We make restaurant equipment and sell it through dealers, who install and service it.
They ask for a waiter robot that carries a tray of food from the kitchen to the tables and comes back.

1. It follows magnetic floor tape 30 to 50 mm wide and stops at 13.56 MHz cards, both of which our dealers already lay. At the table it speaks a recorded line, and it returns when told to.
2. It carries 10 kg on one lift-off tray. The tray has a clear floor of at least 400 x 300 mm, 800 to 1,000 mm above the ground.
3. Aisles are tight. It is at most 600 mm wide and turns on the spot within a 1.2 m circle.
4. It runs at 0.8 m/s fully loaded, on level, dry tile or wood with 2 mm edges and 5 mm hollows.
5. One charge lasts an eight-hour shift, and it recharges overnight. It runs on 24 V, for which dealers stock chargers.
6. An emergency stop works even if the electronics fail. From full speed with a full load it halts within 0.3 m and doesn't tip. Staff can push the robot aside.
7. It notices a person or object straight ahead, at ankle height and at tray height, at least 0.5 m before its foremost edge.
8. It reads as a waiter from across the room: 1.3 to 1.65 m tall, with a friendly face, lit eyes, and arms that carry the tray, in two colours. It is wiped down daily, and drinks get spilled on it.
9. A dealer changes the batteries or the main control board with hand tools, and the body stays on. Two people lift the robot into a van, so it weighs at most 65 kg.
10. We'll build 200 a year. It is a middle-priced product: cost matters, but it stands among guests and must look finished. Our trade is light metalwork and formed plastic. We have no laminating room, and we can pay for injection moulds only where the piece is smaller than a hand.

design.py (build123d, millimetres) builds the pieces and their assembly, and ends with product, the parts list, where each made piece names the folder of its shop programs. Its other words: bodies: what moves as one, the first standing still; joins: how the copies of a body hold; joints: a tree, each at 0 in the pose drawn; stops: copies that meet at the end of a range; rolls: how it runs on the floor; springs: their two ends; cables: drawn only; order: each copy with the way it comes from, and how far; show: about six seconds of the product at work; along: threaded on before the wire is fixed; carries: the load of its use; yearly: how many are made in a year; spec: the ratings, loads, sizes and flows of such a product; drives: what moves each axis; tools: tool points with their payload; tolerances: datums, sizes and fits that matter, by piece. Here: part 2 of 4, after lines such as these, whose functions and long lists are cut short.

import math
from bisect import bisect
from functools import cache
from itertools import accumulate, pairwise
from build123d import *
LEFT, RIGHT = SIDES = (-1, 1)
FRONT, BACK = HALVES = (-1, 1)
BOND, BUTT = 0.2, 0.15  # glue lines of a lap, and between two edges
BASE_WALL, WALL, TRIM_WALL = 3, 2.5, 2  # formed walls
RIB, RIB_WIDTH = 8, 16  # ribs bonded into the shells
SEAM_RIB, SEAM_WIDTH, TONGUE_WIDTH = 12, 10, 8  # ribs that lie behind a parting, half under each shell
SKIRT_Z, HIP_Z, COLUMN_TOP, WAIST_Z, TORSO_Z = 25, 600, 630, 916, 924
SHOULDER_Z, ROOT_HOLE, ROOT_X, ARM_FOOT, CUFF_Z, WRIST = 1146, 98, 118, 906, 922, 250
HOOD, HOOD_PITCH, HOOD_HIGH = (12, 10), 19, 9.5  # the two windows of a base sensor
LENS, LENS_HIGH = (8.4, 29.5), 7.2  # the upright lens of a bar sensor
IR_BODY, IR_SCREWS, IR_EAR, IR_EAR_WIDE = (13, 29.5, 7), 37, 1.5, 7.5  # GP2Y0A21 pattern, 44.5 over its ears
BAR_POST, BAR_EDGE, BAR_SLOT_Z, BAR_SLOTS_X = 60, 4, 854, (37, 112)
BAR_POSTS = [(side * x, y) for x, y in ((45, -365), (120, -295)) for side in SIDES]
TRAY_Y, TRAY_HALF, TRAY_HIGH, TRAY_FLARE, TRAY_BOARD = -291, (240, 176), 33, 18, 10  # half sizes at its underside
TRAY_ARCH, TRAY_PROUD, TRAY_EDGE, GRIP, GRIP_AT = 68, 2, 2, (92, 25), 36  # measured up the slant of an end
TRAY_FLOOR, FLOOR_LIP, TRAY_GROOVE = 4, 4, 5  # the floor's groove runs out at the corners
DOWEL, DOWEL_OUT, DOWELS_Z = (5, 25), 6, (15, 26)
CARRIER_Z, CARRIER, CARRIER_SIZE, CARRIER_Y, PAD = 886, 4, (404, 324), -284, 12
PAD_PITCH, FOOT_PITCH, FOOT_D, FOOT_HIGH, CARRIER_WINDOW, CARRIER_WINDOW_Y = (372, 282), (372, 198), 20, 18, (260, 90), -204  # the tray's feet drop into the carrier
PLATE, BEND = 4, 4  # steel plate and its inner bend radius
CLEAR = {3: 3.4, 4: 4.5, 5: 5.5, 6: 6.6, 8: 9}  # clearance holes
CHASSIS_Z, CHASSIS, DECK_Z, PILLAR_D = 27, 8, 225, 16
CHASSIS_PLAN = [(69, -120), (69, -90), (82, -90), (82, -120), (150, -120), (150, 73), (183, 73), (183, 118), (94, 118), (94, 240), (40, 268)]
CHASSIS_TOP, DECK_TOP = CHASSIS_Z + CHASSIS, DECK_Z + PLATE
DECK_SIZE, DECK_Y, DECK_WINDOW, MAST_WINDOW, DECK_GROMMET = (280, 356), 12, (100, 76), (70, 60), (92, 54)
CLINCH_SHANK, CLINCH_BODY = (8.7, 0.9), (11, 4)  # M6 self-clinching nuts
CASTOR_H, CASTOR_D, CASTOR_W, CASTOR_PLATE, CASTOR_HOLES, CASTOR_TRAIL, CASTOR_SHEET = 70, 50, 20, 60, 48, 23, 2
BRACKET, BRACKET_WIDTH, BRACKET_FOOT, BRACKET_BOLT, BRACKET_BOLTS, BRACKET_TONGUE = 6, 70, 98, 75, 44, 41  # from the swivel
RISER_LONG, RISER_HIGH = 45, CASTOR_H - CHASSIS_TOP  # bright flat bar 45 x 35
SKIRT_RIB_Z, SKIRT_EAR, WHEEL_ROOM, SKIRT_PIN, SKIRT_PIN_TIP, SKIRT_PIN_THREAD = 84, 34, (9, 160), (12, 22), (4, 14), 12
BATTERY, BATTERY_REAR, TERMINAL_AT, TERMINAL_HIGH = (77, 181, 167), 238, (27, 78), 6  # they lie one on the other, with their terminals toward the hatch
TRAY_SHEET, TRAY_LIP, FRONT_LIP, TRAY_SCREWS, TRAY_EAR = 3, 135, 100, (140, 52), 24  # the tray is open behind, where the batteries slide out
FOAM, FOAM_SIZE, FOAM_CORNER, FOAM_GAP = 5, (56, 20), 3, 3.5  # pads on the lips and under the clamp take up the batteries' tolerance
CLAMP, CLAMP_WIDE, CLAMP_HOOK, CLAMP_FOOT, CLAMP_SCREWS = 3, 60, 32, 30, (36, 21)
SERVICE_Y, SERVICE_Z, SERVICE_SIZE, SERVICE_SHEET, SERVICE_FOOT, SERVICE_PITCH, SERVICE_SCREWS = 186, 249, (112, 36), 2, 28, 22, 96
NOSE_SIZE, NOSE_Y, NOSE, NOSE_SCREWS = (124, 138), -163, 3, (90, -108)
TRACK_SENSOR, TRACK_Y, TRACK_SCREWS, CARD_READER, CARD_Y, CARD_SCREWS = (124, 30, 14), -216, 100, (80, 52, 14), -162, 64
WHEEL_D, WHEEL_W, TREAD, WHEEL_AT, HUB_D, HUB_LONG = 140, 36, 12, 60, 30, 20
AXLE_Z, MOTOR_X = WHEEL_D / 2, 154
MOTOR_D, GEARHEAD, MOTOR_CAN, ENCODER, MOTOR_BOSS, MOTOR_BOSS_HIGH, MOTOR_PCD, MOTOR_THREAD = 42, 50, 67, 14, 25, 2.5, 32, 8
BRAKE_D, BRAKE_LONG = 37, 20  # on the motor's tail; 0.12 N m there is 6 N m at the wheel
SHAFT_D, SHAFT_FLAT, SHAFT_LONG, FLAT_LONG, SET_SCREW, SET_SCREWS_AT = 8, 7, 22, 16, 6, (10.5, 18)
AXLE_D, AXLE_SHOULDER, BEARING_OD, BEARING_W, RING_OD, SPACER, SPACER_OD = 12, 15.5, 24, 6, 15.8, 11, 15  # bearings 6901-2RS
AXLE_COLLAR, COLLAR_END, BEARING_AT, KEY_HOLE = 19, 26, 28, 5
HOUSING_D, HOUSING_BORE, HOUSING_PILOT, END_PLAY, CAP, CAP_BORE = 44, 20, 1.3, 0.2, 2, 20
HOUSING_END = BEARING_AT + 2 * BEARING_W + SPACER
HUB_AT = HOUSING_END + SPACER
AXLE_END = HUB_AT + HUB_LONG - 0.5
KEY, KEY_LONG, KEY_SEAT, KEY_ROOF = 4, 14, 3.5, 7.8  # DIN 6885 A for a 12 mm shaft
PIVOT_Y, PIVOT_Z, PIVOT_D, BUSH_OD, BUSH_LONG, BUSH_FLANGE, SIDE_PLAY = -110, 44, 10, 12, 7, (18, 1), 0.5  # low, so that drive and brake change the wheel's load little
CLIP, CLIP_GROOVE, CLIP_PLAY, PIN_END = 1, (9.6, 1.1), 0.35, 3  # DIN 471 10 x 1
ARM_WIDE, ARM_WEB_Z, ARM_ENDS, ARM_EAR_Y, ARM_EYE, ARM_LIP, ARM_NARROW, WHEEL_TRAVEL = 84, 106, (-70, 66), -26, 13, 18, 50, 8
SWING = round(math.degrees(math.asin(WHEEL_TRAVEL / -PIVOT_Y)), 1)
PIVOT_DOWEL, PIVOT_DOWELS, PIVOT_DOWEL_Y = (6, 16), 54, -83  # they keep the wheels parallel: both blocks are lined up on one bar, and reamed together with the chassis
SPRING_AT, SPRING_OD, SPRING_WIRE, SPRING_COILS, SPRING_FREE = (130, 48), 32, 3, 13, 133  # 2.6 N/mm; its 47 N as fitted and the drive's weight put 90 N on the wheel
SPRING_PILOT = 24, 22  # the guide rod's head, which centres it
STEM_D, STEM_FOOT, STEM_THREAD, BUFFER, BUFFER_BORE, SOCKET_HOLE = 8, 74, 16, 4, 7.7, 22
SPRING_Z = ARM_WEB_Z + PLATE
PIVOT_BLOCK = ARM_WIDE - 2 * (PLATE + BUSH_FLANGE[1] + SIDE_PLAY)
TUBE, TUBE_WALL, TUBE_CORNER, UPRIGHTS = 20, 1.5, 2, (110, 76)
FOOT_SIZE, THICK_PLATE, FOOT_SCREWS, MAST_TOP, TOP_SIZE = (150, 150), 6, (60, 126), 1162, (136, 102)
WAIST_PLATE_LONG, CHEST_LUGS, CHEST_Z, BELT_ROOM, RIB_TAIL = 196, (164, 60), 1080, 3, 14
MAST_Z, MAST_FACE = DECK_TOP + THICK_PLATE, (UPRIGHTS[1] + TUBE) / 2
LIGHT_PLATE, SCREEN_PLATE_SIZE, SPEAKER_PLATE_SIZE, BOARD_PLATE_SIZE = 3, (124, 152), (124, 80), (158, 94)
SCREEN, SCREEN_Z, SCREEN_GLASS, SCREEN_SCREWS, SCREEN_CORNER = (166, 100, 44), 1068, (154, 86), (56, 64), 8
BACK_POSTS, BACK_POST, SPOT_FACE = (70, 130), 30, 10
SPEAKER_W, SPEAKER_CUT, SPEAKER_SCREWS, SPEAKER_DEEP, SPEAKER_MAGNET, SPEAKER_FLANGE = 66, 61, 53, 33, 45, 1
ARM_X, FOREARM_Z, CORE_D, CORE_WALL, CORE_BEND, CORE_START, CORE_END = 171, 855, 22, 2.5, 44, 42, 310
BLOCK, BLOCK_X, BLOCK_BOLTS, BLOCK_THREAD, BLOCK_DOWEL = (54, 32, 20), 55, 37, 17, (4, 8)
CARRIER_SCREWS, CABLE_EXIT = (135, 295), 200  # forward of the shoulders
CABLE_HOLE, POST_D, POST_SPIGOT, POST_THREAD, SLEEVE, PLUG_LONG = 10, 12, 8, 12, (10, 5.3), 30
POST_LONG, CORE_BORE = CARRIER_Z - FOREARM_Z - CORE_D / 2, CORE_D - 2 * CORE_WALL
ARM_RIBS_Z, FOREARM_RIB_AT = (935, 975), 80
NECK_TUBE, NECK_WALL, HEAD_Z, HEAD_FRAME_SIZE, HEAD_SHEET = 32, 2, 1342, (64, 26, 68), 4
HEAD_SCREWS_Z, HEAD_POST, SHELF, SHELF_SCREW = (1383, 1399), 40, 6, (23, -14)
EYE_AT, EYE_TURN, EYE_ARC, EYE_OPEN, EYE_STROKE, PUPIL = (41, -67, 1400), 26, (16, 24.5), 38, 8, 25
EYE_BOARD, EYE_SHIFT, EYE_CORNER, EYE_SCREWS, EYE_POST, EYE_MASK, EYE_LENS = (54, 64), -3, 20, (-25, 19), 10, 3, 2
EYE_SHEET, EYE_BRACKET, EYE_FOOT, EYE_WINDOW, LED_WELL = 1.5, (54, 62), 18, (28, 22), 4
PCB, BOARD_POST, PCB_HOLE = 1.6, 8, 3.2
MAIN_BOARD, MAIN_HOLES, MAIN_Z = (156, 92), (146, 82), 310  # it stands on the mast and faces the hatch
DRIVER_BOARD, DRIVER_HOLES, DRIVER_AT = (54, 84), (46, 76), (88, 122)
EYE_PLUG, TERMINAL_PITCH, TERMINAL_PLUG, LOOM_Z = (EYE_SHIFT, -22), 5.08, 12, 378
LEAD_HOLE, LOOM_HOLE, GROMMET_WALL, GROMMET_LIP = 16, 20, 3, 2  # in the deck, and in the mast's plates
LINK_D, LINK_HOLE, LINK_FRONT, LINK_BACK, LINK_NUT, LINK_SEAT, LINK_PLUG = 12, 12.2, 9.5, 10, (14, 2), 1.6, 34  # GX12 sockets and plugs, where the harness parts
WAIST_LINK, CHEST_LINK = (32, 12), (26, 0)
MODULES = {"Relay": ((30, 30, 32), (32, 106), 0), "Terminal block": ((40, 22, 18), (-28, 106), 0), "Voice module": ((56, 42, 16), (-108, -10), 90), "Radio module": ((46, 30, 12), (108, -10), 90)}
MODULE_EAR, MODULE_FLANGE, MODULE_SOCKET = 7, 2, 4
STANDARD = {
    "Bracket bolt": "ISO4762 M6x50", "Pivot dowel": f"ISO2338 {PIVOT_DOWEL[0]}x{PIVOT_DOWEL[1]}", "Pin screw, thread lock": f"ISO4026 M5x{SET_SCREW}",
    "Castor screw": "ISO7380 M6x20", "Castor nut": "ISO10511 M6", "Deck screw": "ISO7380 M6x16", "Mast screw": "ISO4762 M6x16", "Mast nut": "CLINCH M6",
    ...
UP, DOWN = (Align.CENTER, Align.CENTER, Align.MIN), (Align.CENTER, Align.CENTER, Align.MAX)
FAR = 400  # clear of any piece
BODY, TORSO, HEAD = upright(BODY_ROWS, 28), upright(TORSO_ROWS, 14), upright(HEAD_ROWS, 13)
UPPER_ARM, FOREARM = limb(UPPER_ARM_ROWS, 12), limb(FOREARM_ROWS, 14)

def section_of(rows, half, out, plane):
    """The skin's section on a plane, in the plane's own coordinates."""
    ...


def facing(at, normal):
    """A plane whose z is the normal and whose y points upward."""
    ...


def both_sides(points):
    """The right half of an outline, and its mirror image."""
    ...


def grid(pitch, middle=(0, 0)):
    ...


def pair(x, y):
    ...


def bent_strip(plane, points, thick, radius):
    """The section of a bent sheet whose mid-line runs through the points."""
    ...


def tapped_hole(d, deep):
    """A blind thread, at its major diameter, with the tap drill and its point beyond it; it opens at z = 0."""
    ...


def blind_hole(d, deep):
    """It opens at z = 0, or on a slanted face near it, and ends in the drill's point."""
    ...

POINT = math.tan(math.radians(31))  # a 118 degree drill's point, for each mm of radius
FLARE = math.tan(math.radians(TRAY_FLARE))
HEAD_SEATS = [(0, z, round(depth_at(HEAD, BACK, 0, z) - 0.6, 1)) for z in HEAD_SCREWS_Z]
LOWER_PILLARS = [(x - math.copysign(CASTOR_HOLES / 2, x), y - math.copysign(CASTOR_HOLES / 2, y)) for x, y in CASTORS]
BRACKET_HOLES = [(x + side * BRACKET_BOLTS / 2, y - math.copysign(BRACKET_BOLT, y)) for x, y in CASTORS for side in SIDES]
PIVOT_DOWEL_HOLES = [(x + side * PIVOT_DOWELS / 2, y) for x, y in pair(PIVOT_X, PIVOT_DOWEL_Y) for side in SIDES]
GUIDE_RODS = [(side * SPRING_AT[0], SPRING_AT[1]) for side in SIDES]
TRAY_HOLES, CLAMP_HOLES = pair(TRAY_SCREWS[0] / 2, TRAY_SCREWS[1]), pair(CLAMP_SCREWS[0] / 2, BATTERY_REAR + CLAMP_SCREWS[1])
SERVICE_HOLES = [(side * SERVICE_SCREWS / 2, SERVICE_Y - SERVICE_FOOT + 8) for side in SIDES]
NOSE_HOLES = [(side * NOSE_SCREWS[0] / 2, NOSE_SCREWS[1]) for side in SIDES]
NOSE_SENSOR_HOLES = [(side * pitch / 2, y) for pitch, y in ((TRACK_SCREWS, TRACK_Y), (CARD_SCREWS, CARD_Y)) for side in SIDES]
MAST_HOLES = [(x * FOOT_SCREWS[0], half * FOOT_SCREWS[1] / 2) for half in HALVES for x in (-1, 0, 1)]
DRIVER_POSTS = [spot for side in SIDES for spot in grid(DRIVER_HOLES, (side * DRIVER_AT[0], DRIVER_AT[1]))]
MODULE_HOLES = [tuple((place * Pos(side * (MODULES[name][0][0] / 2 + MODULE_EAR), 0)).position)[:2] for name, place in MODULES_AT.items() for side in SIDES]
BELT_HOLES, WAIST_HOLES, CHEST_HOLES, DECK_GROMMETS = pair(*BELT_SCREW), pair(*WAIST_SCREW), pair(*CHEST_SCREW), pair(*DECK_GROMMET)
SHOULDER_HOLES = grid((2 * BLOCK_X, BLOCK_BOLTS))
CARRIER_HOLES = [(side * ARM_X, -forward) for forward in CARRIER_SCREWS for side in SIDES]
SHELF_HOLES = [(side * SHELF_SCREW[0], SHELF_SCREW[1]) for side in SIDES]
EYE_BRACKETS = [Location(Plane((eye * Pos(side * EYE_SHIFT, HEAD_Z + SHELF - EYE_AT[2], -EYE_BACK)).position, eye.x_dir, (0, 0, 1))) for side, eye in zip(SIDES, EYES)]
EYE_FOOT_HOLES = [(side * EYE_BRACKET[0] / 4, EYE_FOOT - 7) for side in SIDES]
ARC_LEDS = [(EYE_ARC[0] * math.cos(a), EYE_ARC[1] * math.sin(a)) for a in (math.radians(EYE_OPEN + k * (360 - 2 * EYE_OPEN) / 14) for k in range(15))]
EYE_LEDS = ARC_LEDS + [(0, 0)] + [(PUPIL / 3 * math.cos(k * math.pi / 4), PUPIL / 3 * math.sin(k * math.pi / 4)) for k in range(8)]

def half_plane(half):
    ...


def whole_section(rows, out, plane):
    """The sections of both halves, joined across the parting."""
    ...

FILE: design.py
def make_belt():
    """Closes the hips, and hangs them on the waist plate; its window passes over the top of the mast."""
    with BuildPart() as belt:
        with BuildSketch():
            add(whole_section(BODY, BOND + WALL, Plane.XY.offset(WAIST_Z)))
            for long, wide in ((TOP_SIZE[0], 2 * HEAD_FRAME_Y), CHEST_LUGS):
                RectangleRounded(long + 2 * BELT_ROOM, wide + 2 * BELT_ROOM, 10, mode=Mode.SUBTRACT)
            with Locations(*BELT_HOLES, *WAIST_HOLES):
                Circle(CLEAR[5] / 2, mode=Mode.SUBTRACT)  # wide of its M4 screw, to set the shell
        extrude(amount=RIB)
    return belt.part


def torso_rib(z, room, screws):
    """Lies round the mast, and reaches back with two tails to its screws."""
    with BuildPart() as rib:
        with BuildSketch():
            add(section_of(TORSO, FRONT, -WALL - BOND, Plane.XY.offset(z)))
            add(half_plane(FRONT), mode=Mode.INTERSECT)
            for x, y in screws:
                SlotCenterPoint((x, y / 4), (x, y), RIB_TAIL)
            RectangleRounded(UPRIGHTS[0] + TUBE + 4, 2 * room, 4, mode=Mode.SUBTRACT)
            with Locations(*screws):
                Circle(CLEAR[5] / 2, mode=Mode.SUBTRACT)  # wide of its M4 screw, to set the shell
        extrude(amount=RIB)
    return rib.part


def make_waist_rib():
    return torso_rib(TORSO_Z, MAST_FACE + 3, WAIST_HOLES)


def make_chest_rib():
    return torso_rib(CHEST_Z, MAST_FACE + 22, CHEST_HOLES)


def cradle(rows, planes):
    """Half a rib between an arm's shell and its core, which lies on the origin."""
    with BuildPart() as rib:
        with BuildSketch():
            add(min((section_of(rows, FRONT, -TRIM_WALL - BOND, plane) for plane in planes), key=lambda face: face.area))
            add(half_plane(FRONT), mode=Mode.INTERSECT)
            Circle(CORE_D / 2 + 0.1, mode=Mode.SUBTRACT)
        extrude(amount=RIB / 2)
    return rib.part


def across_forearm(forward):
    return Plane((forward, 0, FOREARM_Z), (0, 0, -1), (1, 0, 0))


@cache
def make_arm_rib():
    return cradle(UPPER_ARM, [Plane((ARM_X, 0, z)) for z in ARM_RIBS_Z])


@cache
def make_forearm_rib():
    return cradle(FOREARM, [across_forearm(FOREARM_RIB_AT + RIB / 2)])


@cache
def make_wrist_rib():
    return cradle(FOREARM, [across_forearm(WRIST - RIB / 2), across_forearm(WRIST)])


def make_face_shelf():
    with BuildPart() as shelf:
        with BuildSketch():
            add(section_of(HEAD, FRONT, -WALL - BOND, Plane.XY.offset(HEAD_Z)))
            add(half_plane(FRONT), mode=Mode.INTERSECT)
            Circle(NECK_TUBE / 2 - NECK_WALL, mode=Mode.SUBTRACT)
            with Locations(*SHELF_HOLES):
                Circle(CLEAR[4] / 2, mode=Mode.SUBTRACT)
            with Locations(*eye_bracket_holes()):
                Circle(2.3 / 2, mode=Mode.SUBTRACT)
        extrude(amount=SHELF)
    return shelf.part


def eye_bracket_holes():
    return [tuple((place * Pos(*hole)).position)[:2] for place in EYE_BRACKETS for hole in EYE_FOOT_HOLES]


# ================================================================ wooden tray; its origin is the middle of its underside
def board_section():
    """Out from the tray, and up: a flared board with a level foot and a groove for the floor."""
    wide = TRAY_BOARD / math.cos(math.radians(TRAY_FLARE))
    foot, lip, roof, top = [(up * FLARE - wide, up) for up in (0, FLOOR_LIP, FLOOR_LIP + TRAY_FLOOR + BOND, TRAY_HIGH)]
    return [(0, 0), foot, lip, (lip[0] + TRAY_GROOVE, lip[1]), (lip[0] + TRAY_GROOVE, roof[1]), roof, top, (TRAY_HIGH * FLARE, TRAY_HIGH)]


def tray_side(side, reach, normal_x):
    """The outer face of a board: x along it, y up its slant, z outward."""
    out = Vector(side * normal_x, side * (not normal_x), 0)
    return facing(out * reach, out - Vector(0, 0, FLARE))


TRAY_ENDS = [tray_side(side, TRAY_HALF[0], True) for side in SIDES]
RAIL_HALF = TRAY_HALF[0] - TRAY_BOARD / math.cos(math.radians(TRAY_FLARE))
SLANT = math.sin(math.radians(TRAY_FLARE))
DOWELS = {(side, half): [facing((side * (RAIL_HALF + z * FLARE), half * (TRAY_HALF[1] + z * FLARE - (TRAY_HALF[0] - RAIL_HALF) / 2), z), (side, 0, 0)) for z in DOWELS_Z]
          for side in SIDES for half in HALVES}  # where they leave the rails
RAIL_HOLES, RAIL_HOLE_DEEP = DOWELS[LEFT, BACK] + DOWELS[RIGHT, BACK], DOWEL[1] - DOWEL_OUT + 0.5
END_HOLES = [Plane(Location(TRAY_ENDS[1]).inverse() * Location(dowel) * Rot(180, 0, 0)) for half in HALVES for dowel in DOWELS[RIGHT, half]]


def make_tray_rail():
    """The back rail as it lies in the tray; the front one is the same, turned."""
    with BuildPart() as rail:
        with BuildSketch(Plane.YZ):
            Polygon(*[(TRAY_HALF[1] + out, up) for out, up in reversed(board_section())], align=None)
        extrude(amount=FAR, both=True)
        with BuildSketch(Plane.XZ):
            Polygon(*both_sides([(RAIL_HALF - FLARE, -1), (RAIL_HALF + FLARE * (TRAY_HIGH + 1), TRAY_HIGH + 1)]), align=None)
        extrude(amount=FAR, both=True, mode=Mode.INTERSECT)
        with Locations(*RAIL_HOLES):
            add(blind_hole(DOWEL[0], RAIL_HOLE_DEEP), mode=Mode.SUBTRACT)
    return rail.part


def end_section():
    """The same board seen along an end's own x: up its slant, and outward."""
    turn = complex(SLANT, -math.cos(math.radians(TRAY_FLARE)))
    foot = [complex(out, up) * turn for out, up in board_section()[:-2]]
    return [(p.real, -p.imag) for p in foot] + [(TRAY_ARCH + 1, -TRAY_BOARD), (TRAY_ARCH + 1, 0)]


def end_outline():
    low, shoulder = TRAY_HALF[1] + TRAY_PROUD, TRAY_HIGH + 3
    with BuildSketch() as outline:
        with BuildLine():
            arch = ThreePointArc((low + shoulder * SLANT, shoulder), (0, TRAY_ARCH), (-low - shoulder * SLANT, shoulder))
            Polyline(arch @ 1, (-low + 8 * SLANT, -8), (low - 8 * SLANT, -8), arch @ 0)
        make_face()
        fillet(outline.vertices().group_by(Axis.Y)[-1], 4)
        with Locations((0, GRIP_AT)):
            SlotOverall(*GRIP, mode=Mode.SUBTRACT)
    return outline.sketch


def make_tray_end():
    with BuildPart() as end:
        extrude(end_outline(), -TRAY_BOARD)
        fillet([e for level in (0, -1) for e in end.edges().group_by(Axis.Z)[level]], TRAY_EDGE)
        with BuildSketch(Plane.YZ):
            Polygon(*end_section(), align=None)
        extrude(amount=FAR, both=True, mode=Mode.INTERSECT)
        with Locations(*END_HOLES):
            add(blind_hole(DOWEL[0], DOWEL_OUT + 0.5), mode=Mode.SUBTRACT)
    return end.part


def floor_size():
    return [2 * (half + board_section()[3][0] - BOND) for half in TRAY_HALF]


def make_tray_floor():
    with BuildPart() as floor:
        Box(*floor_size(), TRAY_FLOOR, align=UP)
    return floor.part


# ================================================================ flat and bent sheet
def holes(spots, d):
    """Round holes, to be taken from a sketch."""
    return [Face(Wire.make_circle(d / 2)).moved(Pos(*spot)) for spot in spots]


def flat_plate(size, corner, thick, cuts, middle=(0, 0)):
    with BuildPart() as plate:
        with BuildSketch():
            with Locations(middle):
                RectangleRounded(*size, corner)
            add(cuts, mode=Mode.SUBTRACT)
        extrude(amount=thick)
    return plate.part


def window(size, corner, spots):
    with BuildSketch() as cut:
        with Locations(*spots):
            RectangleRounded(*size, corner)
    return list(cut.faces())


def make_chassis():
    with BuildPart() as chassis:
        with BuildSketch() as plan:
            Polygon(*both_sides(CHASSIS_PLAN), align=None)
            fillet(plan.vertices(), 5)
            add(holes(GUIDE_RODS, SOCKET_HOLE) + holes(PIVOT_DOWEL_HOLES, PIVOT_DOWEL[0]), mode=Mode.SUBTRACT)
            add(holes(BRACKET_HOLES + TRAY_HOLES + CLAMP_HOLES, 6) + holes(NOSE_HOLES, 4), mode=Mode.SUBTRACT)  # tapped
        extrude(amount=CHASSIS)
    return chassis.part


def make_castor_bracket():
    """Reaches from a block on the chassis to a castor, whose swivel is the origin; its tongue carries a skirt pin."""
    with BuildPart() as bracket:
        with BuildSketch() as plan:
            Polygon(*both_sides([(BRACKET_WIDTH / 2, -BRACKET_FOOT), (BRACKET_WIDTH / 2, CASTOR_PLATE / 2 + 1), (8, BRACKET_TONGUE + 9)]), align=None)
            fillet(plan.vertices(), 8)
            add(holes(grid((CASTOR_HOLES, CASTOR_HOLES)) + pair(BRACKET_BOLTS / 2, -BRACKET_BOLT), CLEAR[6]) + holes([(0, BRACKET_TONGUE)], CLEAR[5]), mode=Mode.SUBTRACT)
        extrude(amount=BRACKET)
    return bracket.part


RISER_Y = BRACKET_FOOT - BRACKET_BOLT - RISER_LONG / 2
BLOCK_Y = BRACKET_HOLES[0][1]
BLOCK_BORE, BLOCK_DOWELS = (PIVOT_Y - BLOCK_Y, PIVOT_Z - CHASSIS_TOP), pair(PIVOT_DOWELS / 2, PIVOT_DOWEL_Y - BLOCK_Y)


def riser(wide):
    """A length of bar between the chassis and a castor bracket; the origin lies between its two bolts."""
    with BuildPart() as block:
        with Locations((0, RISER_Y)):
            Box(wide, RISER_LONG, RISER_HIGH, align=UP)
        with Locations(*pair(BRACKET_BOLTS / 2, 0)):
            Hole(CLEAR[6] / 2)
    return block.part


def make_riser():
    return riser(BRACKET_WIDTH)


def make_pivot_block():
    """A front riser, which also holds a swing arm's pin."""
    with BuildPart() as block:
        add(riser(PIVOT_BLOCK))
        with Locations(*BLOCK_DOWELS):
            Hole(PIVOT_DOWEL[0] / 2)
        with Locations((0, *BLOCK_BORE)):
            Cylinder(PIVOT_D / 2, FAR, rotation=(0, 90, 0), mode=Mode.SUBTRACT)
            Cylinder(5 / 2, FAR, rotation=(90, 0, 0), align=UP, mode=Mode.SUBTRACT)  # tapped
    return block.part


MOTOR_HOLES = grid([MOTOR_PCD / math.sqrt(2)] * 2)
ARM_PIVOT = (PIVOT_Y, PIVOT_Z - AXLE_Z)


def make_swing_arm_right():
    """A channel: its deep cheek carries motor and housing, its web the spring. The origin is the gearhead's face."""
    web, inner, low = ARM_WEB_Z - AXLE_Z + PLATE / 2, 1.5 * PLATE - ARM_WIDE, -MOTOR_D / 2 - 3
    with BuildPart() as arm:
        extrude(bent_strip(Plane.XZ, [(PLATE / 2, -AXLE_Z), (PLATE / 2, web), (inner, web), (inner, -AXLE_Z)], PLATE, BEND), FAR, both=True)
        with BuildSketch(Plane.YZ) as cheek:
            (y, z), (front, rear), lip = ARM_PIVOT, ARM_ENDS, ARM_WEB_Z - AXLE_Z - ARM_LIP
            eye = [(y - ARM_EYE, z + ARM_EYE / 2), (y - ARM_EYE, z - ARM_EYE), (y + ARM_EYE - 3, z - ARM_EYE), (y + 2 * ARM_EYE, low)]
            Polygon((front, FAR), (front, lip), *eye, (22, low), (rear, lip), (rear, FAR), align=None)
            fillet([v for v in cheek.vertices() if v.Y < FAR / 2], 10)
            add(holes([ARM_PIVOT], BUSH_OD) + holes([(0, 0)], MOTOR_BOSS) + holes(MOTOR_HOLES, 4.3), mode=Mode.SUBTRACT)
        extrude(amount=FAR, both=True, mode=Mode.INTERSECT)
        with BuildSketch():
            with Locations((PLATE - ARM_NARROW - FAR / 2, ARM_EAR_Y + FAR / 2)):
                RectangleRounded(FAR, FAR, 4)
            with Locations((SPRING_AT[0] - MOTOR_X, SPRING_AT[1])):
                SlotOverall(STEM_D + 13, STEM_D + 2, rotation=90)
        extrude(amount=FAR, both=True, mode=Mode.SUBTRACT)
    return arm.part


def make_swing_arm_left():
    with BuildPart() as arm:
        add(mirror(make_swing_arm_right(), Plane.YZ, mode=Mode.PRIVATE))
    return arm.part


def make_bearing_cap():
    with BuildPart() as cap:
        with BuildSketch():
            Circle(HOUSING_D / 2)
            add(holes([(0, 0)], CAP_BORE) + holes(MOTOR_HOLES, CLEAR[4]), mode=Mode.SUBTRACT)
        extrude(amount=CAP)
    return cap.part


def make_buffer():
    with BuildPart() as buffer:
        Cylinder(PILLAR_D / 2, BUFFER, align=UP)
        Hole(BUFFER_BORE / 2)  # grips the stem
    return buffer.part


BATTERY_FRONT, BATTERY_Z = BATTERY_REAR - BATTERY[2], CHASSIS_TOP + TRAY_SHEET
BATTERY_Y, BATTERY_TOP = BATTERY_FRONT + BATTERY[2] / 2, BATTERY_Z + 2 * BATTERY[0]


def make_battery_tray():
    middle = TRAY_SHEET / 2
    x, y = BATTERY[1] / 2 + FOAM_GAP + middle, BATTERY_FRONT - FOAM_GAP - middle
    with BuildPart() as tray:
        extrude(bent_strip(Plane.XZ.offset(-BATTERY_Y), [(-x, TRAY_LIP), (-x, middle), (x, middle), (x, TRAY_LIP)], TRAY_SHEET, TRAY_SHEET), BATTERY[2] / 2 - 8, both=True)
        extrude(bent_strip(Plane.YZ, [(y, TRAY_LIP), (y, middle), (BATTERY_Y, middle)], TRAY_SHEET, TRAY_SHEET), FRONT_LIP / 2, both=True)
        fillet([e for e in tray.edges().group_by(Axis.Z)[-1] if e.length < TRAY_SHEET + 1], 8)
        with BuildSketch():
            for hole in TRAY_HOLES:
                SlotCenterPoint((hole[0], BATTERY_FRONT), hole, TRAY_EAR)
            with Locations((0, BATTERY_REAR)):
                RectangleRounded(CLAMP_WIDE, 2 * CLAMP_FOOT, 5)
        extrude(amount=TRAY_SHEET)
        with Locations(*TRAY_HOLES, *CLAMP_HOLES):
            Hole(CLEAR[6] / 2)
    return tray.part


def make_battery_pad():
    return flat_plate(FOAM_SIZE, FOAM_CORNER, FOAM, [])


def make_battery_clamp():
    """Closes the tray behind, and hooks over the upper battery."""
    y, top = BATTERY_REAR + CLAMP / 2, BATTERY_TOP - BATTERY_Z + FOAM_GAP + CLAMP / 2
    with BuildPart() as clamp:
        line = [(BATTERY_REAR + CLAMP_FOOT, CLAMP / 2), (y, CLAMP / 2), (y, top), (BATTERY_REAR - CLAMP_HOOK, top)]
        extrude(bent_strip(Plane.YZ, line, CLAMP, CLAMP), CLAMP_WIDE / 2, both=True)
        fillet([e for end in (0, -1) for e in clamp.edges().filter_by(Axis.Z).group_by(Axis.Y)[end]], 5)
        with Locations(*CLAMP_HOLES):
            Hole(CLEAR[6] / 2)
    return clamp.part


SERVICE_PARTS = {"Breaker": (SERVICE_PITCH, 12), "Fuse holder": (-SERVICE_PITCH, 12)}  # x, thread


def make_service_panel():
    y, z = SERVICE_Y - SERVICE_SHEET / 2, DECK_TOP + SERVICE_SHEET / 2
    with BuildPart() as panel:
        line = [(SERVICE_Y - SERVICE_FOOT, z), (y, z), (y, DECK_TOP + SERVICE_SIZE[1])]
        extrude(bent_strip(Plane.YZ, line, SERVICE_SHEET, SERVICE_SHEET), SERVICE_SIZE[0] / 2, both=True)
        fillet(panel.edges().filter_by(Axis.Y).group_by(Axis.Z)[-1], 10)
        with Locations(*[(x, y, DECK_TOP) for x, y in SERVICE_HOLES]):
            Cylinder(CLEAR[4] / 2, 10, mode=Mode.SUBTRACT)
        for x, thread in SERVICE_PARTS.values():
            with Locations(facing((x, SERVICE_Y, SERVICE_Z), (0, 1, 0))):
                Cylinder(thread / 2 + 0.15, 10, mode=Mode.SUBTRACT)
    return panel.part


def make_nose_plate():
    """Aluminium, so that it doesn't disturb the track sensor; its slots set the sensors along the tape."""
    cuts = window((CLEAR[4], 12), 2.2, NOSE_HOLES) + holes(NOSE_SENSOR_HOLES, CLEAR[4]) + window((40, 16), 6, [(0, TRACK_Y), (0, CARD_Y)])
    return flat_plate(NOSE_SIZE, 8, NOSE, cuts, (0, NOSE_Y))


def make_middle_deck():
    cuts = holes(LOWER_PILLARS + GUIDE_RODS, CLEAR[6]) + holes(DECK_GROMMETS, LEAD_HOLE) + holes(MAST_HOLES, CLINCH_SHANK[0])
    tapped = holes(MODULE_HOLES + SERVICE_HOLES, 4) + holes(DRIVER_POSTS, 3)
    return flat_plate(DECK_SIZE, 24, PLATE, cuts + tapped + window(DECK_WINDOW, 10, [(0, 0)]), (0, DECK_Y))


def make_mast_foot():
    return flat_plate(FOOT_SIZE, 8, THICK_PLATE, holes(MAST_HOLES, CLEAR[6]) + window(MAST_WINDOW, 10, [(0, 0)]) + holes(grid(UPRIGHTS), 6))


def mast_plate_cuts(screws, link):
    """Notches for the uprights, and holes for the loom, a socket and the tapped screws."""
    notches = window((TUBE + 0.4, TUBE + 10), TUBE_CORNER, grid((UPRIGHTS[0], UPRIGHTS[1] + 10)))
    return notches + window((22, 44), 8, [(-32, 0)]) + holes([(0, 0)], LOOM_HOLE) + holes([link], LINK_HOLE) + holes(screws, 4)


def make_waist_plate():
    seams = window((2 * SEAM_WIDTH + 4, SEAM_RIB + 6), 3, pair(WAIST_PLATE_LONG / 2, 0))  # the seam ribs pass here
    return flat_plate((WAIST_PLATE_LONG, 2 * MAST_FACE), 26, LIGHT_PLATE, mast_plate_cuts(BELT_HOLES + WAIST_HOLES, WAIST_LINK) + seams)


def make_chest_plate():
    with BuildPart() as plate:
        with BuildSketch():
            Rectangle(UPRIGHTS[0], 2 * MAST_FACE)
            RectangleRounded(*CHEST_LUGS, 8)
            add(mast_plate_cuts(CHEST_HOLES, CHEST_LINK), mode=Mode.SUBTRACT)
        extrude(amount=LIGHT_PLATE)
    return plate.part


def make_board_plate():
    return flat_plate(BOARD_PLATE_SIZE, 4, LIGHT_PLATE, holes(grid(MAIN_HOLES), 3) + window(MAST_WINDOW, 10, [(0, 0)]))


def make_shoulder_plate():
    return flat_plate(TOP_SIZE, 4, THICK_PLATE, holes(SHOULDER_HOLES, CLEAR[8]) + holes([(0, 0)], NECK_TUBE - 2 * NECK_WALL))


def make_screen_plate():
    return flat_plate(SCREEN_PLATE_SIZE, 4, LIGHT_PLATE, holes(grid(SCREEN_SCREWS) + grid(BACK_POSTS), CLEAR[4]) + window((40, 24), 8, [(0, -24)]))


def make_speaker_plate():
    return flat_plate(SPEAKER_PLATE_SIZE, 4, LIGHT_PLATE, holes([(0, 0)], SPEAKER_CUT) + holes(grid([SPEAKER_SCREWS] * 2), 3))


def make_carrier():
    """Its holes are wide of their M5 screws, to take up the arms' scatter."""
    cuts = holes(CARRIER_HOLES, CLEAR[6]) + holes(BAR_POSTS, CLEAR[4]) + holes(grid(FOOT_PITCH, (0, TRAY_Y)), FOOT_D) + window(CARRIER_WINDOW, 20, [(0, CARRIER_WINDOW_Y)])
    return flat_plate(CARRIER_SIZE, 16, CARRIER, cuts, (0, CARRIER_Y))


HEAD_FRAME_Y = round(min(y for _, _, y in HEAD_SEATS) + 0.3 - WALL - HEAD_POST, 1)


def make_head_frame():
    wide, ahead, high = HEAD_FRAME_SIZE
    y, z = HEAD_FRAME_Y - HEAD_SHEET / 2, -HEAD_SHEET / 2
    with BuildPart() as frame:
        extrude(bent_strip(Plane.YZ, [(-ahead, z), (y, z), (y, high)], HEAD_SHEET, HEAD_SHEET), wide / 2, both=True)
        fillet(frame.edges().filter_by(Axis.Y).group_by(Axis.Z)[-1], 20)
        Cylinder(NECK_TUBE / 2 - NECK_WALL, 10, mode=Mode.SUBTRACT)
        with Locations(*SHELF_HOLES, *[facing((0, y, at - HEAD_Z), (0, 1, 0)) for at in HEAD_SCREWS_Z]):
            Cylinder(4 / 2, 10, mode=Mode.SUBTRACT)  # tapped
    return frame.part


EYE_HIGH = EYE_AT[2] - HEAD_Z - SHELF


def make_eye_bracket():
    """Stands on the face's shelf; its front is y = 0."""
    reach = (EYE_SCREWS[1] - EYE_SCREWS[0]) / 2
    with BuildPart() as bracket:
        line = [(EYE_FOOT, EYE_SHEET / 2), (EYE_SHEET / 2, EYE_SHEET / 2), (EYE_SHEET / 2, EYE_BRACKET[1])]
        extrude(bent_strip(Plane.YZ, line, EYE_SHEET, EYE_SHEET), EYE_BRACKET[0] / 2, both=True)
        fillet(bracket.edges().filter_by(Axis.Y).group_by(Axis.Z)[-1], 8)
        with Locations(*EYE_FOOT_HOLES):
            Hole(CLEAR[3] / 2)
        with BuildSketch(Plane.XZ):
            with Locations((-reach, EYE_HIGH), (reach, EYE_HIGH)):
                Circle(CLEAR[3] / 2)
            with Locations((0, EYE_HIGH + EYE_PLUG[1])):
                RectangleRounded(*EYE_WINDOW, 4)  # for the board's plug
        extrude(amount=EYE_SHEET, both=True, mode=Mode.SUBTRACT)
    return bracket.part


def eye_plate(thick, cuts):
    return flat_plate(EYE_BOARD, EYE_CORNER, thick, holes([(x, 0) for x in EYE_SCREWS], PCB_HOLE) + cuts, (EYE_SHIFT, 0))


def make_eye_board():
    return eye_plate(PCB, [])

def make_eye_mask():
    """A black plate with a well for each LED."""
    return eye_plate(EYE_MASK, holes(EYE_LEDS, LED_WELL))


def make_eye_lens():
    """A red pupil inside an arc that opens outward."""
    with BuildPart() as lens:
        with BuildSketch():
            with Locations(*ARC_LEDS):
                Circle(EYE_STROKE / 2 + 0.6)
            Circle(PUPIL / 2)
        extrude(amount=EYE_LENS)
    return lens.part


def make_main_board():
    return flat_plate(MAIN_BOARD, 3, PCB, holes(grid(MAIN_HOLES), PCB_HOLE))


def make_driver_board():
    return flat_plate(DRIVER_BOARD, 3, PCB, holes(grid(DRIVER_HOLES), PCB_HOLE))


# ================================================================ tube and turned pieces
def make_upright():
    with BuildPart() as tube:
        with BuildSketch():
            RectangleRounded(TUBE, TUBE, TUBE_CORNER)
            RectangleRounded(TUBE - 2 * TUBE_WALL, TUBE - 2 * TUBE_WALL, TUBE_CORNER - TUBE_WALL, mode=Mode.SUBTRACT)
        extrude(amount=MAST_TOP - MAST_Z)
    return tube.part


def sleeve(outside, bore, long):
    with BuildPart() as tube:
        Cylinder(outside / 2, long, align=UP)
        Hole(bore / 2)
    return tube.part


NECK_TUBE_LONG = HEAD_Z - HEAD_SHEET - MAST_TOP - THICK_PLATE


def make_neck_tube():
    return sleeve(NECK_TUBE, NECK_TUBE - 2 * NECK_WALL, NECK_TUBE_LONG)


def arm_core(side):
    """Out from the shoulder, down to the elbow, and forward to the hand."""
    x = side * ARM_X
    with BuildPart() as core:
        with BuildLine() as path:
            FilletPolyline((side * CORE_START, 0, SHOULDER_Z), (x, 0, SHOULDER_Z), (x, 0, FOREARM_Z), (x, -CORE_END, FOREARM_Z), radius=CORE_BEND)
        with BuildSketch(Plane.YZ.offset(side * CORE_START)):
            with Locations((0, SHOULDER_Z)):
                Circle(CORE_D / 2)
                Circle(CORE_BORE / 2, mode=Mode.SUBTRACT)
        sweep(path=path.line)
        for forward, d in zip(CARRIER_SCREWS, (POST_SPIGOT, CLEAR[5])):
            with Locations((x, -forward, FOREARM_Z)):
                Cylinder(d / 2, CORE_D, align=UP, mode=Mode.SUBTRACT)
        with Locations((x, -CABLE_EXIT, FOREARM_Z)):
            Cylinder(CABLE_HOLE / 2, CORE_D, align=DOWN, mode=Mode.SUBTRACT)
        with Locations((side * BLOCK_X, 0, SHOULDER_Z)):
            Cylinder(BLOCK_DOWEL[0] / 2, CORE_D, align=DOWN, mode=Mode.SUBTRACT)
    return core.part


def make_arm_core_left():
    return arm_core(LEFT)


def make_arm_core_right():
    return arm_core(RIGHT)


def make_shoulder_block():
    """A dowel clocks it on the core's end, and is welded over when the block is welded on. The core runs along z; the top is +y."""
    with BuildPart() as block:
        with BuildSketch():
            RectangleRounded(BLOCK[0], BLOCK[1], 2)
            Circle(CORE_D / 2 + 0.1, mode=Mode.SUBTRACT)
        extrude(amount=BLOCK[2])
        with Locations(*[Location((side * BLOCK_BOLTS / 2, BLOCK[1] / 2, BLOCK[2] / 2), (-90, 0, 0)) for side in SIDES]):
            add(tapped_hole(8, BLOCK_THREAD), mode=Mode.SUBTRACT)
        with Locations((0, 0, BLOCK[2] / 2)):
            Cylinder(BLOCK_DOWEL[0] / 2, FAR, rotation=(90, 0, 0), align=UP, mode=Mode.SUBTRACT)
    return block.part


def turned(profile):
    """Revolves radius, z points about z."""
    with BuildPart() as piece:
        with BuildSketch(Plane.XZ):
            Polygon(*profile, align=None)
        revolve(axis=Axis.Z)
    return piece.part


def ends_broken(steps, edge=0.5):
    """An outer profile from diameter, start, end steps, with both ends chamfered."""
    points = [(d / 2, z) for d, *span in steps for z in span]
    (r0, z0), (r1, z1) = points[0], points[-1]
    return [(r0 - edge, z0), (r0, z0 + edge), *points[1:-1], (r1, z1 - edge), (r1 - edge, z1)]


def solid_of(profile):
    return turned([(0, profile[0][1]), *profile, (0, profile[-1][1])])


PILLAR_THREAD = 15
LOWER_PILLAR = DECK_Z - CASTOR_H - BRACKET


def make_lower_pillar():
    with BuildPart() as post:
        add(solid_of(ends_broken([(PILLAR_D, 0, LOWER_PILLAR)])))
        with Locations(Pos(0, 0, LOWER_PILLAR), Rot(180, 0, 0)):
            add(tapped_hole(6, PILLAR_THREAD), mode=Mode.SUBTRACT)
    return post.part


SKIRT_PIN_PROFILE = [(SKIRT_PIN[0] / 2 - 0.5, 0), (SKIRT_PIN[0] / 2, 0.5), (SKIRT_PIN[0] / 2, SKIRT_PIN[1]), (SKIRT_PIN_TIP[0] / 2, SKIRT_PIN[1] + SKIRT_PIN_TIP[1])]


def make_skirt_pin():
    """Its cone finds a grommet of the skirt rib as the shell is lowered."""
    with BuildPart() as pin:
        add(solid_of(SKIRT_PIN_PROFILE))
        with Locations(Rot(180, 0, 0)):
            add(tapped_hole(5, SKIRT_PIN_THREAD), mode=Mode.SUBTRACT)
    return pin.part


POST_PROFILE = ends_broken([(POST_SPIGOT - 0.1, -CORE_WALL, 0), (POST_D, 0, POST_LONG)])


def make_tray_post():
    """Welded on an arm core, under the carrier's rear."""
    with BuildPart() as post:
        add(solid_of(POST_PROFILE))
        with Locations((0, 0, POST_LONG)):
            add(tapped_hole(5, POST_THREAD), mode=Mode.SUBTRACT)
    return post.part


PLUG_D, PLUG_THREAD_AT = CORE_BORE - 0.3, PLUG_LONG - CORE_END + CARRIER_SCREWS[1]


def make_core_plug():
    """Welded into an arm core's end, and then tapped through the core's hole for the carrier's front screw."""
    with BuildPart() as plug:
        add(solid_of(ends_broken([(PLUG_D, 0, PLUG_LONG)])))
        with Locations((0, 0, PLUG_THREAD_AT)):
            Cylinder(5 / 2, FAR, rotation=(0, 90, 0), mode=Mode.SUBTRACT)  # tapped
    return plug.part


def web_height(z, angle):
    """Where the web's face, level at z, meets a buffer's rear edge when the arm swings up by the angle."""
    turn = math.radians(angle)
    return round(PIVOT_Z + (z - PIVOT_Z) / math.cos(turn) + (SPRING_AT[1] + PILLAR_D / 2 - PIVOT_Y) * math.tan(turn), 1)


BUMP_Z, DROOP_Z = web_height(SPRING_Z, SWING), web_height(ARM_WEB_Z, -SWING)  # the buffers' faces
PILOT_Z = DECK_Z - SPRING_PILOT[1]
GUIDE_PROFILE = ends_broken([(STEM_D, STEM_FOOT, BUMP_Z + BUFFER), (PILLAR_D, BUMP_Z + BUFFER, PILOT_Z), (SPRING_PILOT[0], PILOT_Z, DECK_Z)], 0.9)


def make_guide_rod():
    with BuildPart() as rod:
        add(solid_of(GUIDE_PROFILE))
        with Locations((0, 0, DECK_Z)):
            add(tapped_hole(6, PILLAR_THREAD), mode=Mode.SUBTRACT)
    return rod.part


def make_spring():
    return sleeve(SPRING_OD, SPRING_OD - 2 * SPRING_WIRE, DECK_Z - SPRING_Z)  # the room that its coils take as fitted


PIN_D, PIN_GROOVE_AT = PIVOT_D - 0.04, ARM_WIDE / 2 + BUSH_LONG - BUSH_FLANGE[1] - PLATE + CLIP_PLAY + SIDE_PLAY
PIN_HALF = PIN_GROOVE_AT + CLIP_GROOVE[1] + PIN_END


def make_pivot_pin():
    a, b = PIN_GROOVE_AT, PIN_GROOVE_AT + CLIP_GROOVE[1]
    with BuildPart() as pin:
        add(solid_of(ends_broken([(PIN_D, -PIN_HALF, -b), (CLIP_GROOVE[0], -b, -a), (PIN_D, -a, a), (CLIP_GROOVE[0], a, b), (PIN_D, b, PIN_HALF)])))
    return pin.part


HOUSING_OUTSIDE = ends_broken([(MOTOR_BOSS - 0.04, PLATE - HOUSING_PILOT, PLATE), (HOUSING_D, PLATE, HOUSING_END + END_PLAY)], 0.4)
HOUSING_INSIDE = [(BEARING_OD / 2 + 0.4, HOUSING_END + END_PLAY), (BEARING_OD / 2, HOUSING_END + END_PLAY - 0.4), (BEARING_OD / 2, BEARING_AT), (HOUSING_BORE / 2, BEARING_AT), (HOUSING_BORE / 2, PLATE - HOUSING_PILOT)]


def make_housing():
    with BuildPart() as housing:
        add(turned(HOUSING_OUTSIDE + HOUSING_INSIDE))
        with Locations(*MOTOR_HOLES):
            Cylinder(4.3 / 2, FAR, mode=Mode.SUBTRACT)
        with Locations(*[(0, 0, at) for at in SET_SCREWS_AT]):
            Cylinder(KEY_HOLE / 2, FAR, rotation=(0, 90, 0), align=UP, mode=Mode.SUBTRACT)  # a hexagon key reaches the set screws here
    return housing.part


AXLE_PROFILE = ends_broken([(AXLE_COLLAR, PLATE, COLLAR_END), (AXLE_SHOULDER, COLLAR_END, BEARING_AT), (AXLE_D, BEARING_AT, AXLE_END)])
AXLE_BORE, AXLE_THREAD, KEY_AT = SHAFT_LONG - PLATE + 1, 13, HUB_AT + HUB_LONG / 2 - 0.5


def make_axle():
    with BuildPart() as axle:
        add(solid_of(AXLE_PROFILE))
        bore, floor = SHAFT_D / 2 + 0.01, PLATE + AXLE_BORE
        add(turned([(0, PLATE), (bore, PLATE), (bore, floor), (bore - 0.11, floor), (bore - 0.11, floor + 0.6), (0, floor + 0.6 + (bore - 0.11) * POINT)]), mode=Mode.SUBTRACT)
        with Locations((0, 0, AXLE_END)):
            add(tapped_hole(5, AXLE_THREAD), mode=Mode.SUBTRACT)
        with Locations(*[(0, 0, at) for at in SET_SCREWS_AT]):
            Cylinder(5 / 2, FAR, rotation=(0, 90, 0), align=UP, mode=Mode.SUBTRACT)  # tapped
        extrude(key_outline(), KEY, mode=Mode.SUBTRACT)
    return axle.part


def key_outline():
    with BuildSketch(Plane.YZ.offset(KEY_SEAT)) as outline:
        with Locations((0, KEY_AT)):
            SlotOverall(KEY_LONG, KEY, rotation=90)
    return outline.sketch


INNER_SPACER, OUTER_SPACER = (SPACER_OD, AXLE_D + 0.1), (BEARING_OD - 0.1, HOUSING_BORE)


def make_inner_spacer():
    return sleeve(*INNER_SPACER, SPACER)


def make_outer_spacer():
    return sleeve(*OUTER_SPACER, SPACER)


# ================================================================ bought parts, drawn to their outer sizes
HEADS = {"ISO4762": {4: (7, 4), 6: (10, 6), 8: (13, 8)}, "ISO7380": {4: (7.6, 2.2), 5: (9.5, 2.75), 6: (10.5, 3.3)}, "ISO7045": {3: (5.6, 2.4)}, "TAPPING": {2.2: (4.2, 1.8), 2.9: (5.5, 2.4)}}
WAVE_WASHER = (9, 4.3, 0.5)
NUTS = {"ISO10511": {4: (7, 3.2, 5), 6: (10, 5.2, 7), 8: (13, 6.8, 9.2)}}  # across flats, height of the hexagon, height in all


def hexagon(flats, high, bore=0):
    with BuildPart() as piece:
        with BuildSketch():
            RegularPolygon(flats / 2, 6, major_radius=False)
            if bore:
                Circle(bore / 2, mode=Mode.SUBTRACT)
        extrude(amount=high)
    return piece.part


@cache
def standard(name):
    """A standard part by its designation."""
    kind, sizes = STANDARD[name].split()
    d, long = [*(float(v) for v in sizes.lstrip("M").split("x")), 0][:2]
    with BuildPart() as part:
        if kind in HEADS:
            head, high = HEADS[kind][d]
            crown = [(head / 2, 0.9 * high), (0.45 * head, high)] if kind == "ISO4762" else [(head / 2, 0.2 * high), (0.42 * head, 0.6 * high), (0.25 * head, high)]
            tip = [(0.3, -long), (d / 2, 0.8 * d - long)] if kind == "TAPPING" else [(0.38 * d, -long), (d / 2, 0.12 * d - long)]
            add(solid_of([*tip, (d / 2, 0), (head / 2, 0), *crown]))
            with Locations((0, 0, 0.4 * high)):
                add(hexagon((0.8 if kind == "ISO4762" else 0.6) * d, high), mode=Mode.SUBTRACT)
        elif kind in NUTS:
            flats, high, overall = NUTS[kind][d]
            add(hexagon(flats, high, d))
            add(sleeve(0.9 * flats, d, overall))
        elif kind == "ISO7089":
            add(sleeve(2 * d, d + 0.4, 0.2 * d))
        elif kind == "DIN137":
            add(sleeve(*WAVE_WASHER))
        elif kind == "CLINCH":
            Cylinder(CLINCH_BODY[0] / 2, CLINCH_BODY[1], align=UP)
            Cylinder(CLINCH_SHANK[0] / 2, CLINCH_SHANK[1], align=DOWN)
            Hole(d / 2)
        elif kind == "FOOT":
            add(solid_of([(0.42 * d, -long), (d / 2, 0)]))
        elif kind == "ISO2338":
            add(solid_of(ends_broken([(d, 0, long)], 0.1 * d)))
        else:
            Cylinder(d / 2, long, align=DOWN)
    return part.part


def standoff(thread, long, stud=0):
    """A hexagon standoff, tapped at the top, and below tapped too or with a stud."""
    with BuildPart() as post:
        add(hexagon({3: 5.5, 4: 7}[thread], long))
        with Locations((0, 0, long)):
            Cylinder(thread / 2, min(long - 1.5 * bool(stud), 10), align=DOWN, mode=Mode.SUBTRACT)
        Cylinder(thread / 2, stud or 10, align=DOWN if stud else UP, mode=Mode.ADD if stud else Mode.SUBTRACT)
    return post.part


def make_board_standoff():
    return standoff(3, BOARD_POST, 6)


def make_eye_standoff():
    return standoff(3, EYE_POST)


def make_back_standoff():
    return standoff(4, BACK_POST, 8)


def make_head_standoff():
    return standoff(4, HEAD_POST, 8)


def make_bar_standoff():
    return standoff(4, BAR_POST)


def make_carrier_sleeve():
    return sleeve(*SLEEVE, POST_LONG)


def make_dowel():
    with BuildPart() as dowel:
        with Locations((0, 0, DOWEL_OUT)):
            Cylinder(DOWEL[0] / 2 - 0.03, DOWEL[1], align=DOWN)
        chamfer(dowel.edges().filter_by(GeomType.CIRCLE), 0.6)
    return dowel.part


def make_gearhead():
    with BuildPart() as box:
        Cylinder(MOTOR_D / 2, GEARHEAD, align=DOWN)
        chamfer(box.edges().filter_by(GeomType.CIRCLE), 0.4)
        Cylinder(MOTOR_BOSS / 2, MOTOR_BOSS_HIGH, align=UP)
        with Locations(*MOTOR_HOLES):
            Cylinder(4 / 2, 2 * MOTOR_THREAD, mode=Mode.SUBTRACT)
        Cylinder(SHAFT_D / 2 + 0.1, 2 * MOTOR_THREAD, mode=Mode.SUBTRACT)
    return box.part


MOTOR_TAIL = GEARHEAD + MOTOR_CAN + BRAKE_LONG + ENCODER


def make_motor():
    with BuildPart() as motor:
        with Locations((0, 0, -GEARHEAD)):
            Cylinder(MOTOR_D / 2 - 0.1, MOTOR_CAN, align=DOWN)
        fillet(motor.edges().group_by(Axis.Z)[0], 1.2)
    return motor.part


def make_brake():
    """Springs apply it, and its coil lifts it."""
    with BuildPart() as brake:
        with Locations((0, 0, -GEARHEAD - MOTOR_CAN)):
            Cylinder(BRAKE_D / 2, BRAKE_LONG, align=DOWN)
        chamfer(brake.edges().filter_by(GeomType.CIRCLE), 0.5)
    return brake.part


def make_encoder():
    with BuildPart() as encoder:
        with Locations((0, 0, -MOTOR_TAIL)):
            Cylinder(0.45 * MOTOR_D, ENCODER, align=UP)
        with Locations((0.45 * MOTOR_D, 0, ENCODER / 2 - MOTOR_TAIL)):
            Box(9, 15, 5)  # six-way plug
    return encoder.part


def make_motor_shaft():
    with BuildPart() as shaft:
        add(solid_of(ends_broken([(SHAFT_D, -MOTOR_THREAD, SHAFT_LONG)], 0.4)))
        with Locations((SHAFT_FLAT, 0, SHAFT_LONG)):
            Box(SHAFT_D, SHAFT_D, FLAT_LONG, align=DOWN, mode=Mode.SUBTRACT)
    return shaft.part


def make_inner_ring():
    return sleeve(RING_OD, AXLE_D, BEARING_W)


def make_outer_ring():
    return sleeve(BEARING_OD, RING_OD + 0.6, BEARING_W)


def make_key():
    with BuildPart() as key:
        extrude(key_outline(), KEY)
    return key.part


def make_wheel_centre():
    rim, web, near, far = WHEEL_D / 2 - TREAD, HUB_AT + 4, WHEEL_AT - WHEEL_W / 2, WHEEL_AT + WHEEL_W / 2
    with BuildPart() as centre:
        add(turned([(AXLE_D / 2 + 0.01, HUB_AT), (HUB_D / 2, HUB_AT), (HUB_D / 2, web), (rim - 5, web), (rim - 5, near), (rim, near), (rim, far), (rim - 5, far),
                    (rim - 5, web + 7), (HUB_D / 2, web + 7), (HUB_D / 2, HUB_AT + HUB_LONG), (AXLE_D / 2 + 0.01, HUB_AT + HUB_LONG)]))
        with PolarLocations((rim + HUB_D / 2) / 2 - 2, 6):
            Cylinder(11, FAR, mode=Mode.SUBTRACT)
        Box(KEY_ROOF, KEY + 0.02, FAR, align=(Align.MIN, Align.CENTER, Align.MIN), mode=Mode.SUBTRACT)
    return centre.part


def make_tyre():
    with BuildPart() as tyre:
        with Locations((0, 0, WHEEL_AT)):
            Cylinder(WHEEL_D / 2, WHEEL_W)
        fillet(tyre.edges().filter_by(GeomType.CIRCLE), 6)
        Cylinder(WHEEL_D / 2 - TREAD, FAR, mode=Mode.SUBTRACT)
    return tyre.part


LARGE_WASHER = (20, 5.3, 1.5)


def make_large_washer():
    return sleeve(*LARGE_WASHER)


def make_bush():
    """Its flange lies on z = 0."""
    bore = PIVOT_D / 2 + 0.02
    return turned([(bore, BUSH_FLANGE[1] - BUSH_LONG), (BUSH_OD / 2, BUSH_FLANGE[1] - BUSH_LONG), (BUSH_OD / 2, 0), (BUSH_FLANGE[0] / 2, 0), (BUSH_FLANGE[0] / 2, BUSH_FLANGE[1]), (bore, BUSH_FLANGE[1])])


def make_circlip():
    with BuildPart() as clip:
        with BuildSketch():
            with Locations((0, 0.4)):
                Circle(CLIP_GROOVE[0] / 2 + 1.4)
            with Locations((-2.2, -6.2), (2.2, -6.2)):
                Circle(1.8)
                Circle(0.75, mode=Mode.SUBTRACT)
            Circle(CLIP_GROOVE[0] / 2, mode=Mode.SUBTRACT)
            with Locations((0, -6)):
                Rectangle(1, 6, mode=Mode.SUBTRACT)
        extrude(amount=CLIP)
    return clip.part


CASTOR_AXLE = (-CASTOR_TRAIL, 0, CASTOR_D / 2 - CASTOR_H)
CASTOR_CROWN, CASTOR_HUB = -10, 25


def make_castor_plate():
    with BuildPart() as plate:
        with Locations((0, 0, -CASTOR_SHEET)):
            add(flat_plate((CASTOR_PLATE, CASTOR_PLATE), 5, CASTOR_SHEET, holes(grid((CASTOR_HOLES, CASTOR_HOLES)), 6.2)))
        pin = CASTOR_CROWN - CASTOR_SHEET - 0.2
        add(solid_of([(3.6, pin - 1.8), (5.8, pin), (4, pin), (4, -5.6), (18.4, -5.6), (14.4, -CASTOR_SHEET)]))  # upper race and king pin
    return plate.part


def make_castor_fork():
    with BuildPart() as fork:
        y, z = (CASTOR_HUB + CASTOR_SHEET) / 2, CASTOR_CROWN - CASTOR_SHEET / 2
        extrude(bent_strip(Plane.YZ, [(-y, -CASTOR_H), (-y, z), (y, z), (y, -CASTOR_H)], CASTOR_SHEET, 3), CASTOR_D, both=True)
        with BuildSketch(Plane.XZ) as side:
            x, _, z = CASTOR_AXLE
            Polygon((-20, CASTOR_CROWN), (x - 9, z - 8), (x + 5, z - 8), (20, CASTOR_CROWN - 8), (20, CASTOR_CROWN), align=None)
            fillet(side.vertices().group_by(Axis.Y)[0], 6)
        extrude(amount=CASTOR_D, both=True, mode=Mode.INTERSECT)
        add(solid_of([(20, CASTOR_CROWN), (18.4, CASTOR_CROWN + 4.2)]))  # lower race
        Cylinder(4.1, CASTOR_D, mode=Mode.SUBTRACT)
        with Locations(Location(CASTOR_AXLE, (90, 0, 0))):
            Cylinder(3, CASTOR_HUB + 12)
    return fork.part


def make_castor_wheel():
    with BuildPart() as wheel:
        with Locations(Location(CASTOR_AXLE, (90, 0, 0))):
            Cylinder(CASTOR_D / 2, CASTOR_W)
            fillet(wheel.edges().filter_by(GeomType.CIRCLE), 3)
            Cylinder(7.4, CASTOR_HUB - 0.4)
            Cylinder(3.1, CASTOR_D, mode=Mode.SUBTRACT)
    return wheel.part


def make_battery():
    with BuildPart() as battery:
        with BuildSketch():
            RectangleRounded(*BATTERY[:2], 4)
        extrude(amount=BATTERY[2])
        chamfer(battery.edges().group_by(Axis.Z)[0], 1)
        with Locations(*[(TERMINAL_AT[0], half * TERMINAL_AT[1], BATTERY[2]) for half in HALVES]):
            Cylinder(6, TERMINAL_HIGH, align=UP)
    return battery.part


def floor_sensor(size, pitch):
    with BuildPart() as case:
        with BuildSketch():
            RectangleRounded(*size[:2], 3)
        extrude(amount=-size[2])
        Box(14, 7, 6, align=UP)  # socket
        with Locations((-pitch / 2, 0), (pitch / 2, 0)):
            Cylinder(4 / 2, 8, align=DOWN, mode=Mode.SUBTRACT)
    return case.part


def make_track_sensor():
    return floor_sensor(TRACK_SENSOR, TRACK_SCREWS)


def make_card_reader():
    return floor_sensor(CARD_READER, CARD_SCREWS)


def module(name):
    size = MODULES[name][0]
    with BuildPart() as case:
        with BuildSketch():
            RectangleRounded(*size[:2], 2)
        extrude(amount=size[2])
        with BuildSketch():
            SlotCenterToCenter(size[0] + 2 * MODULE_EAR, 10)
            add(holes([(side * (size[0] / 2 + MODULE_EAR), 0) for side in SIDES], CLEAR[4]), mode=Mode.SUBTRACT)
        extrude(amount=MODULE_FLANGE)
        with Locations((0, 0, size[2])):
            Box(size[0] - 4, 8, MODULE_SOCKET, align=UP)  # sockets
    return case.part


def infrared(lenses, size, high):
    """Its ears bear on z = 0; the lenses look along z."""
    with BuildPart() as sensor:
        Box(*IR_BODY, align=DOWN)
        with BuildSketch():
            SlotCenterToCenter(IR_SCREWS, IR_EAR_WIDE, rotation=90)
            add(holes([(0, half * IR_SCREWS / 2) for half in HALVES], 2.5), mode=Mode.SUBTRACT)
        extrude(amount=-IR_EAR)
        with Locations(*lenses):
            Box(*size, high, align=UP)
        with Locations((IR_BODY[0] / 2, 0, -IR_BODY[2])):
            Box(10, 8, 4, align=UP)  # socket
    return sensor.part


def make_base_sensor():
    return infrared([(0, half * HOOD_PITCH / 2) for half in HALVES], HOOD, HOOD_HIGH)


def make_bar_sensor():
    return infrared([(0, 0)], LENS, LENS_HIGH)


def make_screen():
    with BuildPart() as screen:
        with BuildSketch():
            RectangleRounded(*SCREEN[:2], SCREEN_CORNER)
        extrude(amount=SCREEN[2])
        fillet(screen.edges().group_by(Axis.Z)[-1], 2)
        with Locations((0, 0, SCREEN[2])):
            Box(*SCREEN_GLASS, 2, align=DOWN, mode=Mode.SUBTRACT)
        with Locations(*grid(SCREEN_SCREWS)):
            Cylinder(4 / 2, 8, align=UP, mode=Mode.SUBTRACT)
        with Locations((0, -24)):
            Box(18, 8, 6, align=DOWN)  # socket
    return screen.part


def make_screen_glass():
    with BuildPart() as glass:
        with Locations((0, 0, SCREEN[2] - 2)):
            Box(*SCREEN_GLASS, 1.5, align=UP)
    return glass.part


def make_speaker():
    with BuildPart() as speaker:
        basket, magnet = SPEAKER_CUT / 2 - 1, SPEAKER_MAGNET / 2
        add(flat_plate((SPEAKER_W, SPEAKER_W), 7, SPEAKER_FLANGE, holes(grid([SPEAKER_SCREWS] * 2), 3.6) + holes([(0, 0)], 2 * basket - 4)))
        add(turned([(0, -SPEAKER_DEEP), (magnet, -SPEAKER_DEEP), (magnet, -19), (magnet + 3, -19), (basket, 0), (basket - 2, 0), (9, -14), (0, -10)]))
    return speaker.part
